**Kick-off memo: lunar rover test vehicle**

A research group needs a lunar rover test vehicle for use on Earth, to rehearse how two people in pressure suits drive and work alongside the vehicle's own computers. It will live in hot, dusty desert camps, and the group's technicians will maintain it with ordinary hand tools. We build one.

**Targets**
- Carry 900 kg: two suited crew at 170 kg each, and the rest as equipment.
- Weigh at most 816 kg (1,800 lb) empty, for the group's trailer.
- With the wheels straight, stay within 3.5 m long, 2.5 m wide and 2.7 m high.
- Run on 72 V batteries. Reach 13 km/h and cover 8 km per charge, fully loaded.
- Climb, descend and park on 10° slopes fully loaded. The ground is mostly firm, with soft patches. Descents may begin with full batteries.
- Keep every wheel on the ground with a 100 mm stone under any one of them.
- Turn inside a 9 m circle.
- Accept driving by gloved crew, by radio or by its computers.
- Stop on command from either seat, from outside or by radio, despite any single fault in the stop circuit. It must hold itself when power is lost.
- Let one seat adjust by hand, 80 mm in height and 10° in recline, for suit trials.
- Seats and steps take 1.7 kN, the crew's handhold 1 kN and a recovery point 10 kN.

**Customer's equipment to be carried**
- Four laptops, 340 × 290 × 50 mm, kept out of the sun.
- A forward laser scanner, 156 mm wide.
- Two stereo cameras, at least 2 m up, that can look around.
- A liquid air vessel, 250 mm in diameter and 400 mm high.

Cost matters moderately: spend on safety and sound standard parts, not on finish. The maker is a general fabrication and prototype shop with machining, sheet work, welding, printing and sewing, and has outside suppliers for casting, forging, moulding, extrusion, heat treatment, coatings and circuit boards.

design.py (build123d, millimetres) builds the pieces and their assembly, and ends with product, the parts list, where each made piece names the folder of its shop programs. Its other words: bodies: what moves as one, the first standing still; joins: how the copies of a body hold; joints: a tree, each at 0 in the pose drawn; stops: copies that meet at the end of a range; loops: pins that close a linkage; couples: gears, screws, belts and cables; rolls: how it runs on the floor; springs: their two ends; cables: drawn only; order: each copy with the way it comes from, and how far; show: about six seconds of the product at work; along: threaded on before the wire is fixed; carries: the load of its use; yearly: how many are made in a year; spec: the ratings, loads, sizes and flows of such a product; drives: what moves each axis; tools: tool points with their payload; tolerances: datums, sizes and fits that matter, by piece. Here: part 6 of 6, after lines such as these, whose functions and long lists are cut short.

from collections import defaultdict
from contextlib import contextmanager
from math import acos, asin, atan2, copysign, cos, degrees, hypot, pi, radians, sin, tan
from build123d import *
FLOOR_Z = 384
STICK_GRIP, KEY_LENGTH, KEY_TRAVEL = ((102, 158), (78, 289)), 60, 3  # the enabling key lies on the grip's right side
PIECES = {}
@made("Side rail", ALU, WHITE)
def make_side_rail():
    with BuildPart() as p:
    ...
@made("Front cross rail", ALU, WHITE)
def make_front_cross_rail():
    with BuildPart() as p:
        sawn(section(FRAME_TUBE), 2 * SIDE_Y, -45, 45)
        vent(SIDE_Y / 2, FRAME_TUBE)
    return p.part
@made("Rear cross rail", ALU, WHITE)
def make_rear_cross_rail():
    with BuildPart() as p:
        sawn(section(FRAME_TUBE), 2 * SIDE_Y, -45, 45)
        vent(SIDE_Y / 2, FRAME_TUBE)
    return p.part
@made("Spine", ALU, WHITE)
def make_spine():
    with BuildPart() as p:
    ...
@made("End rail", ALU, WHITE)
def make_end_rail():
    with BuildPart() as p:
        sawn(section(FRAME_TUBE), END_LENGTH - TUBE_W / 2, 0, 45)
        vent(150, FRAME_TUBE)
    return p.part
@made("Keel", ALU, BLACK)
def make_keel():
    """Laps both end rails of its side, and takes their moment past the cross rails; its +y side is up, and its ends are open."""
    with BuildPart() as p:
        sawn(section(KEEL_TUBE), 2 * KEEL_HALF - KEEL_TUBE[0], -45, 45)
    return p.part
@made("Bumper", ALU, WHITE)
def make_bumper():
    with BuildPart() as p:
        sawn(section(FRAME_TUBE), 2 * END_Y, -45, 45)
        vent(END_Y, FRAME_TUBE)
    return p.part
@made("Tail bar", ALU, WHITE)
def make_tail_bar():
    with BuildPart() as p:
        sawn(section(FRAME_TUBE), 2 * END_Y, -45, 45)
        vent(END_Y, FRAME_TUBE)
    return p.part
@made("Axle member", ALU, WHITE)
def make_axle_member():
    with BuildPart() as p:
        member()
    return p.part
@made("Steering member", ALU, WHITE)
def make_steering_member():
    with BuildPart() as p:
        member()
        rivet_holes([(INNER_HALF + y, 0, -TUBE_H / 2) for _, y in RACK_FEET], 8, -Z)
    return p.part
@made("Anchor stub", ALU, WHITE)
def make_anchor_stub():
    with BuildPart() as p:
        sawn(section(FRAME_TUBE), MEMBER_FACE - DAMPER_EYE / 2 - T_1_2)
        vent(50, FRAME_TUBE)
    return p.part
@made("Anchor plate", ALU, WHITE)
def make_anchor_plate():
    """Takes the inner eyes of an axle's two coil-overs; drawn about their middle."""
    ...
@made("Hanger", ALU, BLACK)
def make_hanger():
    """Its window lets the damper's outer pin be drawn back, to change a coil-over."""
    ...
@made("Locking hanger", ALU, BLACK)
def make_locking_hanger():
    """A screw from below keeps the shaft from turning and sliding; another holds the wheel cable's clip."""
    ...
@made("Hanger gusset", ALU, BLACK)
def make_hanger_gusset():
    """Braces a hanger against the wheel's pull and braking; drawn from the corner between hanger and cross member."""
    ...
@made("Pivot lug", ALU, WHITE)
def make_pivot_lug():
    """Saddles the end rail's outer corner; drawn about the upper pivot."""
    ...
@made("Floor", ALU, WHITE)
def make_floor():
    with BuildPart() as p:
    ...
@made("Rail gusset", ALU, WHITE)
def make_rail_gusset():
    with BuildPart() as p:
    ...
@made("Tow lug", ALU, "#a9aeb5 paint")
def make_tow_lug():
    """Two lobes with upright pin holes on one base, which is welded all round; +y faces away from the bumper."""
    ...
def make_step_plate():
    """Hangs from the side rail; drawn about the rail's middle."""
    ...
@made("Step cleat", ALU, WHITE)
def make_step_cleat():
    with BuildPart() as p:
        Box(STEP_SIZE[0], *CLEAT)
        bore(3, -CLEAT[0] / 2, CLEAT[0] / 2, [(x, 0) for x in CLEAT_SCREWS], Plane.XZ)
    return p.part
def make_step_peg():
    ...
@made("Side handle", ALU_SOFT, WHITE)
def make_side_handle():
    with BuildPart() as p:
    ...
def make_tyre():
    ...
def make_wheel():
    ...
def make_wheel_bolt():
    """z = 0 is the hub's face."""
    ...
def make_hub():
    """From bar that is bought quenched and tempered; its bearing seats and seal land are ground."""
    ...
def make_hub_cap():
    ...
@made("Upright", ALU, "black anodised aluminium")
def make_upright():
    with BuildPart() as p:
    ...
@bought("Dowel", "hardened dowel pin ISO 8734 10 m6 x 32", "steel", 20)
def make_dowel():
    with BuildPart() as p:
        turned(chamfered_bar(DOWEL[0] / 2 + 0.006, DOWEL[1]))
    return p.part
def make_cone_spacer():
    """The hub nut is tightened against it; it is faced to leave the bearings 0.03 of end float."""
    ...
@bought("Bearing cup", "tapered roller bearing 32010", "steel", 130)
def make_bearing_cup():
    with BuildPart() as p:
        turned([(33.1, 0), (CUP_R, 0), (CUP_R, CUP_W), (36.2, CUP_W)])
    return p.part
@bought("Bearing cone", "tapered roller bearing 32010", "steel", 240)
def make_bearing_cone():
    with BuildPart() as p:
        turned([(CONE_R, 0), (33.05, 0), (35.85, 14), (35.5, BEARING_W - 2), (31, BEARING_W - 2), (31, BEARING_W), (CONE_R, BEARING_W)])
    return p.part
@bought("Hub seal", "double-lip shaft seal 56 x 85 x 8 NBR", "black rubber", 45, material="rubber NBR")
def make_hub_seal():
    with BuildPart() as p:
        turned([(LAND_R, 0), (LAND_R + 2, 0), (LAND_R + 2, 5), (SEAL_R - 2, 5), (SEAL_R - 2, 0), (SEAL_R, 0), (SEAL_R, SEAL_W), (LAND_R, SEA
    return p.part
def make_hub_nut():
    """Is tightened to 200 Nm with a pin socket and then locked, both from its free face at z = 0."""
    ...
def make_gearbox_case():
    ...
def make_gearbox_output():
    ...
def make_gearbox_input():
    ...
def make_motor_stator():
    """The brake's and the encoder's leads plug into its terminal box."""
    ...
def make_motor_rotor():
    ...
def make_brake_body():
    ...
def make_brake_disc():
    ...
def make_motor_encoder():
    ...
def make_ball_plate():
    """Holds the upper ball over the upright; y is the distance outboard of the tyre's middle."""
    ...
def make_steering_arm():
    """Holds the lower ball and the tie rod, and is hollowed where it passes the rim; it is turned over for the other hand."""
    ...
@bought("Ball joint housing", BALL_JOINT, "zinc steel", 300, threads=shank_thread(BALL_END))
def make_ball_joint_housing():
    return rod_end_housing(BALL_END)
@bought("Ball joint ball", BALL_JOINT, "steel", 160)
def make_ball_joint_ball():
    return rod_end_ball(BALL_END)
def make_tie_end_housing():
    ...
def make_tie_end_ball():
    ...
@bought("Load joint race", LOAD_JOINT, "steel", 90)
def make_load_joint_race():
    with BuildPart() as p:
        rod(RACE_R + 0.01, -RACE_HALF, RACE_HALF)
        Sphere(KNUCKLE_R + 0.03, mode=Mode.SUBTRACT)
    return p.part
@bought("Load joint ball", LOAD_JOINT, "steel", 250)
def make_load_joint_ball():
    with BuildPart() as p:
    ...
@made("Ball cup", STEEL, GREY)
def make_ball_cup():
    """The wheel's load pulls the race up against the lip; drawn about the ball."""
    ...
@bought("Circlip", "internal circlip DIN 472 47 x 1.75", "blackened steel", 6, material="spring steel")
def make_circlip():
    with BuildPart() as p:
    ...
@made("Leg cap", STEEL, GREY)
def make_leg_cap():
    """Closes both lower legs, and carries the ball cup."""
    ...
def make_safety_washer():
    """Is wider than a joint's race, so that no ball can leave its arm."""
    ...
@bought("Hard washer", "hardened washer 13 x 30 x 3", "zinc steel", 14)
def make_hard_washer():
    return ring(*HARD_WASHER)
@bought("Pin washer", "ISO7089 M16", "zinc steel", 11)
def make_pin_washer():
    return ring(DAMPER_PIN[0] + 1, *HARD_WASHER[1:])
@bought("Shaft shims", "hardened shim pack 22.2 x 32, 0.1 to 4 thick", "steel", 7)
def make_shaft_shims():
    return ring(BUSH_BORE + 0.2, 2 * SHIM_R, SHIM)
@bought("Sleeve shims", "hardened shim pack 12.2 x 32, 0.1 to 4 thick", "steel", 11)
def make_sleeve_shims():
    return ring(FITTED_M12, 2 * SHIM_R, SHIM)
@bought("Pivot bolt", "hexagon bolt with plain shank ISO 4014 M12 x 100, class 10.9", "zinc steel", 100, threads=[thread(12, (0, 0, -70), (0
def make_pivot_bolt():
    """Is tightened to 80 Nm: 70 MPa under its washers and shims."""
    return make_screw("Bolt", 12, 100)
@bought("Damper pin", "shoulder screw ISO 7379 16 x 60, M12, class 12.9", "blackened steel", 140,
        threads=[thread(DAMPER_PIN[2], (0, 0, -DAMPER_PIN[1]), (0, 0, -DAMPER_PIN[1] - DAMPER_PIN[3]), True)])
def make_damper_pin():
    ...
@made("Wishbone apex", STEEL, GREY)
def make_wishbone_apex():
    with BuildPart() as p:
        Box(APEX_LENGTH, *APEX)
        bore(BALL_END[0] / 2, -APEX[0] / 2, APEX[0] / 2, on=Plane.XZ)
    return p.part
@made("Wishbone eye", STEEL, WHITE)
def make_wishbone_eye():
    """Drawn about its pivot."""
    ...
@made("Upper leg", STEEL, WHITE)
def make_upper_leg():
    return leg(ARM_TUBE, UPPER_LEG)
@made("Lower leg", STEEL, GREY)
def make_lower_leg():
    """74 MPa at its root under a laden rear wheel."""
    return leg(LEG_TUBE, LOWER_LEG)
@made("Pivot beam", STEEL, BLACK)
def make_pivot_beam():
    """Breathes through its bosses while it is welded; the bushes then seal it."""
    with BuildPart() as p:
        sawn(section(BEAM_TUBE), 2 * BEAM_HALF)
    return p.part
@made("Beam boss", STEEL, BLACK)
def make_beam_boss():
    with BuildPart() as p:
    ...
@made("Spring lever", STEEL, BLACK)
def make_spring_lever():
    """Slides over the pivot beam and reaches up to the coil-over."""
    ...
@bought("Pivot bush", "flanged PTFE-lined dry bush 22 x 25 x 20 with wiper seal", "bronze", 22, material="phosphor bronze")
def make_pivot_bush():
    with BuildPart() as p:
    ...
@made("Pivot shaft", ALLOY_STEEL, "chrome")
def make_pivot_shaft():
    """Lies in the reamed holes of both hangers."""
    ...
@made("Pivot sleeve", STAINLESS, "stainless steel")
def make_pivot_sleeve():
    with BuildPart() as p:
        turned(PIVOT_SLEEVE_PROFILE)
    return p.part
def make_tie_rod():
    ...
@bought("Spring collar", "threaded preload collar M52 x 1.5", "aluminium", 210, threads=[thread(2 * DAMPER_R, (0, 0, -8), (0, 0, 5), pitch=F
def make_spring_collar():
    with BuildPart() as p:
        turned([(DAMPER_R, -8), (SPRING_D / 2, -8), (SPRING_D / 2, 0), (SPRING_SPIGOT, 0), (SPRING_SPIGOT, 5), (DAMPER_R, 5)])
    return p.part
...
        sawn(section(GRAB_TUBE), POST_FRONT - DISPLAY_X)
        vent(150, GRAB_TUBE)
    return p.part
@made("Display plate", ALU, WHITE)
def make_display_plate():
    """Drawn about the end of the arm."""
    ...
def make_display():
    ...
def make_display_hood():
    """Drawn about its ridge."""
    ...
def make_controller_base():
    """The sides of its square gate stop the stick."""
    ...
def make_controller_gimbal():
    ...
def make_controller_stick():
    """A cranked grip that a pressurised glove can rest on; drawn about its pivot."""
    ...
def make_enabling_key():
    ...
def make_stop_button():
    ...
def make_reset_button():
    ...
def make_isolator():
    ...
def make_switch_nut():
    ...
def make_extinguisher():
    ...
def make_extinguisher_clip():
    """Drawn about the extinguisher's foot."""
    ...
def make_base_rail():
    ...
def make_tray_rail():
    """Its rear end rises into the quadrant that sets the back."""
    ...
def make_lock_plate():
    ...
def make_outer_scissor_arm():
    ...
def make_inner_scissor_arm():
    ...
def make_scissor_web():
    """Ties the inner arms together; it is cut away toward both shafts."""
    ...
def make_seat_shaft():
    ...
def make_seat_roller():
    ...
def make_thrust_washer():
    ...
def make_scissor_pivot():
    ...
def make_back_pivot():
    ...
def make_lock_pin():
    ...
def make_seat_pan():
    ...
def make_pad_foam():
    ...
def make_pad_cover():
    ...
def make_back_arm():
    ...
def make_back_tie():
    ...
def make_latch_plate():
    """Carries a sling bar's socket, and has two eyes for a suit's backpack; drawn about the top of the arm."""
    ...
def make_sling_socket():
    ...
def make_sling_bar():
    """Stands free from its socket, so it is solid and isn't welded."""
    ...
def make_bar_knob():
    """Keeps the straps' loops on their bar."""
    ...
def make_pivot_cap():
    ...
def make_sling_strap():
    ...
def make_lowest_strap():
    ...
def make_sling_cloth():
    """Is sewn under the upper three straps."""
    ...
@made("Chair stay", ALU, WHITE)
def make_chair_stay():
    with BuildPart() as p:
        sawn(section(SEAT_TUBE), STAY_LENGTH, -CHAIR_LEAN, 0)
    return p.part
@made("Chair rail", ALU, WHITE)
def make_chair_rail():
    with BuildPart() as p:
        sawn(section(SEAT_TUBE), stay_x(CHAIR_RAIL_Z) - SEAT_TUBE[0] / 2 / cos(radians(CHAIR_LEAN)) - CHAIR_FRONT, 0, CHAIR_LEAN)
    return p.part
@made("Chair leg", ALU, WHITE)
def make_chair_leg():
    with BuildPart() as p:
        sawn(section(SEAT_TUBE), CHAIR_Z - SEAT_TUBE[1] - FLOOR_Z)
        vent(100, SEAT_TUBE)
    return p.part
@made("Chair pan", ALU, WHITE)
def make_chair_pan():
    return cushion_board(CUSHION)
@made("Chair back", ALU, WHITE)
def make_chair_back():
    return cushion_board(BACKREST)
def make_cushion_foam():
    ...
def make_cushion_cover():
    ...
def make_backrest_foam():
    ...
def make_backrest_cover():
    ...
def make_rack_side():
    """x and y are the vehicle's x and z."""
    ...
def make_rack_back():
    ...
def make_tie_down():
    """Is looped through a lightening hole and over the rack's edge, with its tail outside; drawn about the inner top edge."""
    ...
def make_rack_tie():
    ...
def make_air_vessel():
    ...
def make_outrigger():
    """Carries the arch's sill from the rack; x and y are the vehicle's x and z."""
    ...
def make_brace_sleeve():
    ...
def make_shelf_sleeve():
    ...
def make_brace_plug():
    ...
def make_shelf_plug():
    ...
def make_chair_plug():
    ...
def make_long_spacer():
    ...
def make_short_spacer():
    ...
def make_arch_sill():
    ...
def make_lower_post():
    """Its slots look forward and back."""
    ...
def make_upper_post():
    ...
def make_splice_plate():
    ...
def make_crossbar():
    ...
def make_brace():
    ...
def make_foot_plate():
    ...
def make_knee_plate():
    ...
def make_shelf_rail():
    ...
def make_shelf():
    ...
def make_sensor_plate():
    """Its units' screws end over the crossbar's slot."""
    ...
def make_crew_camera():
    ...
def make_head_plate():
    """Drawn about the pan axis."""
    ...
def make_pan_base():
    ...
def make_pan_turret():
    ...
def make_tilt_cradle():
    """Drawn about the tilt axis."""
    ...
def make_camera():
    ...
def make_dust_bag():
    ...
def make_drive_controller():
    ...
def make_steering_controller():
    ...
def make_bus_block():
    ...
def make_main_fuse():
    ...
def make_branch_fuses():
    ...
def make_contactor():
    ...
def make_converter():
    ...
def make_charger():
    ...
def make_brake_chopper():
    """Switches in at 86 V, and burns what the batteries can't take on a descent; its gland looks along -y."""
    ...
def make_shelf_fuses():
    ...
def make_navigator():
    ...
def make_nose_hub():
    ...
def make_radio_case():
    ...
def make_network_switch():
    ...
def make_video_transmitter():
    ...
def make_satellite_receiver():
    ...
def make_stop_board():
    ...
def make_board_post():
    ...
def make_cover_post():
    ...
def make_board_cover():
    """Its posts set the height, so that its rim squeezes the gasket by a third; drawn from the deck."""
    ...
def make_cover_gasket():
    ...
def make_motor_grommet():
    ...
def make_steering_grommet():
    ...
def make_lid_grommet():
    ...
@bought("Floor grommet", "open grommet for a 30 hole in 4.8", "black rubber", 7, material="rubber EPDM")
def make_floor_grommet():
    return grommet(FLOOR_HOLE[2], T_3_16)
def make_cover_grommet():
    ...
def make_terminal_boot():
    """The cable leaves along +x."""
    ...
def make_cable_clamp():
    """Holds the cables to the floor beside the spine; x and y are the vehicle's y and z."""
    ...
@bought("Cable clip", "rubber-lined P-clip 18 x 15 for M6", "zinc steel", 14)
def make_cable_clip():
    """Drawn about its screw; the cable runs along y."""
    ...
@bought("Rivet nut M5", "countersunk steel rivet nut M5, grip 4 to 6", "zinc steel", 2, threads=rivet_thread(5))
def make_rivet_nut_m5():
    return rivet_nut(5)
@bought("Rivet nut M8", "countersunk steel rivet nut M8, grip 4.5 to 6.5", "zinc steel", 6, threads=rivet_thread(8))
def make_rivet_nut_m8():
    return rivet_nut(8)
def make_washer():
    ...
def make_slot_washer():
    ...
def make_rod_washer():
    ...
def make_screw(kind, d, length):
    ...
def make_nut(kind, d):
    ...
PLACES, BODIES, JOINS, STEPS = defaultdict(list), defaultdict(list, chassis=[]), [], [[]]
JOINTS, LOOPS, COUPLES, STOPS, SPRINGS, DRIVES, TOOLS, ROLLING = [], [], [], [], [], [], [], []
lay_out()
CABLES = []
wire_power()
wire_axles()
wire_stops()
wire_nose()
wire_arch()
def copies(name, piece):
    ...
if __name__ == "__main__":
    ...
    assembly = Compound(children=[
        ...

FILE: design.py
        *copies("Hub", make_hub()),  # Hub
        *copies("Cone spacer", make_cone_spacer()),  # Cone spacer
        *copies("Hub nut", make_hub_nut()),  # Hub nut
        *copies("Hub cap", make_hub_cap()),  # Hub cap
        *copies("Cap screw M6x20", make_screw("Cap screw", 6, 20)),  # Cap screw M6x20
        *copies("Gearbox case", make_gearbox_case()),  # Gearbox case
        *copies("Gearbox output", make_gearbox_output()),  # Gearbox output
        *copies("Gearbox input", make_gearbox_input()),  # Gearbox input
        *copies("Motor stator", make_motor_stator()),  # Motor stator
        *copies("Motor rotor", make_motor_rotor()),  # Motor rotor
        *copies("Brake body", make_brake_body()),  # Brake body
        *copies("Brake disc", make_brake_disc()),  # Brake disc
        *copies("Cap screw M5x45", make_screw("Cap screw", 5, 45)),  # Cap screw M5x45
        *copies("Motor encoder", make_motor_encoder()),  # Motor encoder
        *copies("Ball plate", make_ball_plate()),  # Ball plate
        *copies("Steering arm", make_steering_arm()),  # Steering arm
        *copies("Cap screw M10x40", make_screw("Cap screw", 10, 40)),  # Cap screw M10x40
        *copies("Safety washer", make_safety_washer()),  # Safety washer
        *copies("Bolt M16x80", make_screw("Bolt", 16, 80)),  # Bolt M16x80
        *copies("Bolt M16x70", make_screw("Bolt", 16, 70)),  # Bolt M16x70
        *copies("Tie rod", make_tie_rod()),  # Tie rod
        *copies("Tie end ball", make_tie_end_ball()),  # Tie end ball
        *copies("Tie end housing", make_tie_end_housing()),  # Tie end housing
        *copies("Jam nut M14x1.5", make_nut("Jam nut", 14)),  # Jam nut M14x1.5
        *copies("Bolt M12x55", make_screw("Bolt", 12, 55)),  # Bolt M12x55
        *copies("Front deck", make_front_deck()),  # Front deck
        *copies("End sill", make_end_sill()),  # End sill
        *copies("Slot nut", make_slot_nut()),  # Slot nut
        *copies("Side sill", make_side_sill()),  # Side sill
        *copies("Nose post", make_nose_post()),  # Nose post
        *copies("Sunk screw M8x16", make_screw("Sunk screw", 8, 16)),  # Sunk screw M8x16
        *copies("Sunk screw M8x25", make_screw("Sunk screw", 8, 25)),  # Sunk screw M8x25
        *copies("Front grille", make_front_grille()),  # Front grille
        *copies("Front mesh", make_front_mesh()),  # Front mesh
        *copies("Rear panel", make_rear_panel()),  # Rear panel
        *copies("Stop button", make_stop_button()),  # Stop button
        *copies("Switch nut", make_switch_nut()),  # Switch nut
        *copies("Side grille", make_side_grille()),  # Side grille
        *copies("Side mesh", make_side_mesh()),  # Side mesh
        *copies("Hatch frame", make_hatch_frame()),  # Hatch frame
        *copies("Hatch", make_hatch()),  # Hatch
        *copies("Button screw M4x8", make_screw("Button screw", 4, 8)),  # Button screw M4x8
        *copies("Side panel", make_side_panel()),  # Side panel
        *copies("Motor grommet", make_motor_grommet()),  # Motor grommet
        *copies("Steering grommet", make_steering_grommet()),  # Steering grommet
        *copies("Cap screw M8x25", make_screw("Cap screw", 8, 25)),  # Cap screw M8x25
        *copies("Battery tray", make_battery_tray()),  # Battery tray
        *copies("Battery pad", make_battery_pad()),  # Battery pad
        *copies("Battery", make_battery()),  # Battery
        *copies("Battery stop", make_battery_stop()),  # Battery stop
        *copies("Slot washer", make_slot_washer()),  # Slot washer
        *copies("Draw rod", make_draw_rod()),  # Draw rod
        *copies("Battery bar", make_battery_bar()),  # Battery bar
        *copies("Shelf plug", make_shelf_plug()),  # Shelf plug
        *copies("Rod washer", make_rod_washer()),  # Rod washer
        *copies("Lock nut M8", make_nut("Lock nut", 8)),  # Lock nut M8
        *copies("Terminal boot", make_terminal_boot()),  # Terminal boot
        *copies("Drive controller", make_drive_controller()),  # Drive controller
        *copies("Steering controller", make_steering_controller()),  # Steering controller
        *copies("Bus block", make_bus_block()),  # Bus block
        *copies("Nose hub", make_nose_hub()),  # Nose hub
        *copies("Main fuse", make_main_fuse()),  # Main fuse
        *copies("Cap screw M5x8", make_screw("Cap screw", 5, 8)),  # Cap screw M5x8
        *copies("Lid", make_lid()),  # Lid
        *copies("Lid grommet", make_lid_grommet()),  # Lid grommet
        *copies("Button screw M8x25", make_screw("Button screw", 8, 25)),  # Button screw M8x25
        *copies("Stand foot", make_stand_foot()),  # Stand foot
        *copies("Lid hasp", make_lid_hasp()),  # Lid hasp
        *copies("Button screw M5x10", make_screw("Button screw", 5, 10)),  # Button screw M5x10
        *copies("Work light", make_work_light()),  # Work light
        *copies("Stand rail", make_stand_rail()),  # Stand rail
        *copies("Stand post", make_stand_post()),  # Stand post
        *copies("Cap screw M6x40", make_screw("Cap screw", 6, 40)),  # Cap screw M6x40
        *copies("Tilt meter", make_tilt_meter()),  # Tilt meter
        *copies("Button screw M6x35", make_screw("Button screw", 6, 35)),  # Button screw M6x35
        *copies("Scanner cheek", make_scanner_cheek()),  # Scanner cheek
        *copies("Washer", make_washer()),  # Washer
        *copies("Cap screw M6x75", make_screw("Cap screw", 6, 75)),  # Cap screw M6x75
        *copies("Scanner housing", make_scanner_housing()),  # Scanner housing
        *copies("Scanner window", make_scanner_window()),  # Scanner window
        *copies("Scanner plug", make_scanner_plug()),  # Scanner plug
        *copies("Button screw M6x16", make_screw("Button screw", 6, 16)),  # Button screw M6x16
        *copies("Laptop tray", make_laptop_tray()),  # Laptop tray
        *copies("Laptop mat", make_laptop_mat()),  # Laptop mat
        *copies("Laptop", make_laptop()),  # Laptop
        *copies("Laptop strap", make_laptop_strap()),  # Laptop strap
        *copies("Cap screw M6x12", make_screw("Cap screw", 6, 12)),  # Cap screw M6x12
        *copies("Shade rail", make_shade_rail()),  # Shade rail
        *copies("Front shade post", make_front_shade_post()),  # Front shade post
        *copies("Rear shade post", make_rear_shade_post()),  # Rear shade post
        *copies("Button screw M8x30", make_screw("Button screw", 8, 30)),  # Button screw M8x30
        *copies("Sunshade", make_sunshade()),  # Sunshade
        *copies("Rear deck", make_rear_deck()),  # Rear deck
        *copies("Rack side", make_rack_side()),  # Rack side
        *copies("Rack back", make_rack_back()),  # Rack back
        *copies("Rack tie", make_rack_tie()),  # Rack tie
        *copies("Branch fuses", make_branch_fuses()),  # Branch fuses
        *copies("Contactor", make_contactor()),  # Contactor
        *copies("Converter", make_converter()),  # Converter
        *copies("Board post", make_board_post()),  # Board post
        *copies("Cover gasket", make_cover_gasket()),  # Cover gasket
        *copies("Stop board", make_stop_board()),  # Stop board
        *copies("Cover post", make_cover_post()),  # Cover post
        *copies("Board cover", make_board_cover()),  # Board cover
        *copies("Button screw M3x8", make_screw("Button screw", 3, 8)),  # Button screw M3x8
        *copies("Cover grommet", make_cover_grommet()),  # Cover grommet
        *copies("Air vessel", make_air_vessel()),  # Air vessel
        *copies("Bolt M6x12", make_screw("Bolt", 6, 12)),  # Bolt M6x12
        *copies("Tie-down", make_tie_down()),  # Tie-down
        *copies("Brake chopper", make_brake_chopper()),  # Brake chopper
        *copies("Lock nut M6", make_nut("Lock nut", 6)),  # Lock nut M6
        *copies("Isolator", make_isolator()),  # Isolator
        *copies("Cable clamp", make_cable_clamp()),  # Cable clamp
        *copies("Cap screw M5x35", make_screw("Cap screw", 5, 35)),  # Cap screw M5x35
        *copies("Charger", make_charger()),  # Charger
        *copies("Cap screw M5x16", make_screw("Cap screw", 5, 16)),  # Cap screw M5x16
        *copies("Navigator", make_navigator()),  # Navigator
        *copies("Chair plug", make_chair_plug()),  # Chair plug
        *copies("Backrest foam", make_backrest_foam()),  # Backrest foam
        *copies("Backrest cover", make_backrest_cover()),  # Backrest cover
        *copies("Cushion foam", make_cushion_foam()),  # Cushion foam
        *copies("Cushion cover", make_cushion_cover()),  # Cushion cover
        *copies("Scissor web", make_scissor_web()),  # Scissor web
        *copies("Inner scissor arm", make_inner_scissor_arm()),  # Inner scissor arm
        *copies("Seat shaft", make_seat_shaft()),  # Seat shaft
        *copies("Thrust washer", make_thrust_washer()),  # Thrust washer
        *copies("Outer scissor arm", make_outer_scissor_arm()),  # Outer scissor arm
        *copies("Scissor pivot", make_scissor_pivot()),  # Scissor pivot
        *copies("Seat roller", make_seat_roller()),  # Seat roller
        *copies("Base rail", make_base_rail()),  # Base rail
        *copies("Tray rail", make_tray_rail()),  # Tray rail
        *copies("Seat pan", make_seat_pan()),  # Seat pan
        *copies("Sunk screw M5x16", make_screw("Sunk screw", 5, 16)),  # Sunk screw M5x16
        *copies("Pad foam", make_pad_foam()),  # Pad foam
        *copies("Pad cover", make_pad_cover()),  # Pad cover
        *copies("Lock plate", make_lock_plate()),  # Lock plate
        *copies("Button screw M5x16", make_screw("Button screw", 5, 16)),  # Button screw M5x16
        *copies("Lock pin", make_lock_pin()),  # Lock pin
        *copies("Back tie", make_back_tie()),  # Back tie
        *copies("Back arm", make_back_arm()),  # Back arm
        *copies("Latch plate", make_latch_plate()),  # Latch plate
        *copies("Sling socket", make_sling_socket()),  # Sling socket

        *copies("Sling bar", make_sling_bar()),  # Sling bar
        *copies("Sling cloth", make_sling_cloth()),  # Sling cloth
        *copies("Sling strap", make_sling_strap()),  # Sling strap
        *copies("Lowest strap", make_lowest_strap()),  # Lowest strap
        *copies("Bar knob", make_bar_knob()),  # Bar knob
        *copies("Button screw M8x20", make_screw("Button screw", 8, 20)),  # Button screw M8x20
        *copies("Pivot cap", make_pivot_cap()),  # Pivot cap
        *copies("Back pivot", make_back_pivot()),  # Back pivot
        *copies("Cap screw M10x30", make_screw("Cap screw", 10, 30)),  # Cap screw M10x30
        *copies("Grab bar", make_grab_bar()),  # Grab bar
        *copies("Outer grab post", make_outer_grab_post()),  # Outer grab post
        *copies("Inner grab post", make_inner_grab_post()),  # Inner grab post
        *copies("Grab peg", make_grab_peg()),  # Grab peg
        *copies("Bolt M8x65", make_screw("Bolt", 8, 65)),  # Bolt M8x65
        *copies("Grab strap", make_grab_strap()),  # Grab strap
        *copies("Extinguisher clip", make_extinguisher_clip()),  # Extinguisher clip
        *copies("Left cheek", make_left_cheek()),  # Left cheek
        *copies("Right cheek", make_right_cheek()),  # Right cheek
        *copies("Reset button", make_reset_button()),  # Reset button
        *copies("Controller base", make_controller_base()),  # Controller base
        *copies("Controller gimbal", make_controller_gimbal()),  # Controller gimbal
        *copies("Controller stick", make_controller_stick()),  # Controller stick
        *copies("Enabling key", make_enabling_key()),  # Enabling key
        *copies("Extinguisher", make_extinguisher()),  # Extinguisher
        *copies("Display", make_display()),  # Display
        *copies("Button screw M4x16", make_screw("Button screw", 4, 16)),  # Button screw M4x16
        *copies("Display hood", make_display_hood()),  # Display hood
        *copies("Step plate", make_step_plate()),  # Step plate
        *copies("Step peg", make_step_peg()),  # Step peg
        *copies("Bolt M12x35", make_screw("Bolt", 12, 35)),  # Bolt M12x35
        *copies("Button screw M6x30", make_screw("Button screw", 6, 30)),  # Button screw M6x30
        *copies("Short spacer", make_short_spacer()),  # Short spacer
        *copies("Long spacer", make_long_spacer()),  # Long spacer
        *copies("Outrigger", make_outrigger()),  # Outrigger
        *copies("Arch sill", make_arch_sill()),  # Arch sill
        *copies("Lower post", make_lower_post()),  # Lower post
        *copies("Cap screw M8x65", make_screw("Cap screw", 8, 65)),  # Cap screw M8x65
        *copies("Brace", make_brace()),  # Brace
        *copies("Brace sleeve", make_brace_sleeve()),  # Brace sleeve
        *copies("Brace plug", make_brace_plug()),  # Brace plug
        *copies("Foot plate", make_foot_plate()),  # Foot plate
        *copies("Button screw M8x55", make_screw("Button screw", 8, 55)),  # Button screw M8x55
        *copies("Knee plate", make_knee_plate()),  # Knee plate
        *copies("Upper post", make_upper_post()),  # Upper post
        *copies("Splice plate", make_splice_plate()),  # Splice plate
        *copies("Bolt M8x60", make_screw("Bolt", 8, 60)),  # Bolt M8x60
        *copies("Bolt M8x110", make_screw("Bolt", 8, 110)),  # Bolt M8x110
        *copies("Bolt M8x70", make_screw("Bolt", 8, 70)),  # Bolt M8x70
        *copies("Shelf", make_shelf()),  # Shelf
        *copies("Shelf rail", make_shelf_rail()),  # Shelf rail
        *copies("Shelf sleeve", make_shelf_sleeve()),  # Shelf sleeve
        *copies("Button screw M8x75", make_screw("Button screw", 8, 75)),  # Button screw M8x75
        *copies("Shelf fuses", make_shelf_fuses()),  # Shelf fuses
        *copies("Lock nut M5", make_nut("Lock nut", 5)),  # Lock nut M5
        *copies("Radio case", make_radio_case()),  # Radio case
        *copies("Network switch", make_network_switch()),  # Network switch
        *copies("Video transmitter", make_video_transmitter()),  # Video transmitter
        *copies("Crossbar", make_crossbar()),  # Crossbar
        *copies("Sensor plate", make_sensor_plate()),  # Sensor plate
        *copies("Head plate", make_head_plate()),  # Head plate
        *copies("Button screw M8x16", make_screw("Button screw", 8, 16)),  # Button screw M8x16
        *copies("Cap screw M8x70", make_screw("Cap screw", 8, 70)),  # Cap screw M8x70
        *copies("Satellite receiver", make_satellite_receiver()),  # Satellite receiver
        *copies("Crew camera", make_crew_camera()),  # Crew camera
        *copies("Pan base", make_pan_base()),  # Pan base
        *copies("Pan turret", make_pan_turret()),  # Pan turret
        *copies("Tilt cradle", make_tilt_cradle()),  # Tilt cradle
        *copies("Camera", make_camera()),  # Camera
        *copies("Dust bag", make_dust_bag()),  # Dust bag
        *copies("Wheel", make_wheel()),  # Wheel
        *copies("Tyre", make_tyre()),  # Tyre
        *copies("Wheel bolt", make_wheel_bolt()),  # Wheel bolt
    ])

product = {
    "name": "Two-seat electric rover testbed",
    "yearly": 1,
    "pieces": PIECES,
    "bodies": BODIES,
    "joins": JOINS,
    "joints": JOINTS,
    "loops": LOOPS,
    "couples": COUPLES,
    "stops": STOPS,
    "springs": SPRINGS,
    "drives": DRIVES,
    "tools": [*TOOLS, {"on": "Floor-1", "at": [0, 0, FLOOR_Z], "payload_kg": 900}],
    "rolls": {"along": [-1, 0, 0], "wheels": ROLLING},
    # 72 V, 200 A, insulated from the frame: six 12.8 V 100 Ah batteries in series, with a main fuse at each end of the string.
    #   Plus: fuse > isolator > contactor > rear bus block > front bus block. Minus: fuse > front bus block > rear bus block (35 mm2).
    #   Each block feeds two drive controllers (limited to 40 A each; 2 x 10 mm2, fused 50 A) and a steering controller (10 A; 2 x 2.5 mm2, fused 15 A).
    #   With the converter that is 190 A at most. The rear block also feeds the brake chopper (108 A for 60 s; 2 x 16 mm2, fused 125 A), which holds
    #   the laden rover on a descent of 10 deg with full batteries: at 14.5 km/h for a minute, and at 5 km/h for good.
    #   The branch fuses guard the charger (30 A, before the isolator) and the converter (15 A, after it). The mains lead plugs into the charger.
    # Each drive controller has one cable to its wheel: phases (3 x 10 mm2; 60 A rated, 86 A peak), thermistor, brake (24 V, 0.8 A) and encoder (5 V).
    #   Each steering controller has two: servo motor with its brake (24 V, 0.35 A), and rack sensor (5 V).
    # 24 V, 25 A from the converter: stop board; nose hub > four laptops, scanner, work light, display > hand controller (5 V); laptop > tilt meter (5 V);
    #   shelf fuses > network switch > satellite receiver and radio case > navigator and both heads. Each head's slip ring feeds its camera, at 24 V too.
    #   12 V, 8 A: video transmitter > crew camera.
    # Stop loops, 24 V: both console buttons, the outside button and the radio stop each open two loops, and each loop holds in one of the stop board's two
    #   force-guided relays. In series these feed the contactor's coil, and by other contacts the brake rail (3.9 A), which also enables the controllers' torque.
    #   That rail runs with the CAN bus from controller to controller and ends at the nose hub. Only the reset button pulls the relays in again.
    #   Each controller passes the rail on to its own brake only while it has its supply, holds its motor and hears the computers on the bus.
    "cables": CABLES,
    "order": STEPS[0],
    # An upright's dowel holes are drilled and reamed through its own two plates, which stay with it
    "tolerances": {"together": [["Upright", "Ball plate"], ["Upright", "Steering arm"]]},
    # 900 kg: two crew in their suits, 170 kg each, and the rest as equipment
    "carries": [{"on": ["Seat pan-1"], "newtons": 700}, {"on": ["Sling bar-1", "Sling bar-2"], "newtons": 1000}, {"on": ["Chair pan-1"], "newtons": 1700},
                {"on": ["Floor-1"], "newtons": 3500}, {"on": ["Rear deck-1"], "newtons": 2000}],
    "show": [
        {"move": {"left head bag": 450, "right head bag": 450}, "seconds": 0.5},
        {"move": {"roll": 900, "enabling key": KEY_TRAVEL, "stick speed": -10}, "seconds": 1.5},
        {"move": {"stick steering": 12, "front steering": 60, "rear steering": -60, "left head pan": 60, "right head pan": 60}, "seconds": 1},
        {"move": {"stick steering": -12, "front steering": -60, "rear steering": 60, "left head pan": -100, "right head pan": -100, "left head tilt": 30, "right head tilt": 40}, "seconds": 1.5},
        {"move": {"stick steering": 0, "front steering": 0, "rear steering": 0, "left head pan": 0, "right head pan": 0, "left head tilt": 0, "right head tilt": 0}, "seconds": 0.5},
        {"move": {"front left suspension": 11, "rear right suspension": 11}, "seconds": 0.4},
        {"move": {"front left suspension": 0, "rear right suspension": 0}, "seconds": 0.4},
        {"move": {"roll": 0, "stick speed": 0, "enabling key": 0, "left head bag": 0, "right head bag": 0}, "seconds": 1},
    ],
    "spec": {"grams": 816000, "size": [3105, 2120, 2380], "volts": 72,
             "loads": [{"on": "Step peg-1", "newtons": 1700, "way": [0, 0, -1]}, {"on": "Seat pan-1", "newtons": 1700, "way": [0, 0, -1]},
                       {"on": "Grab bar-1", "newtons": 1000, "way": [1, 0, 0]}, {"on": "Tow lug-1", "newtons": 10000, "way": [-1, 0, 0]}]},
}
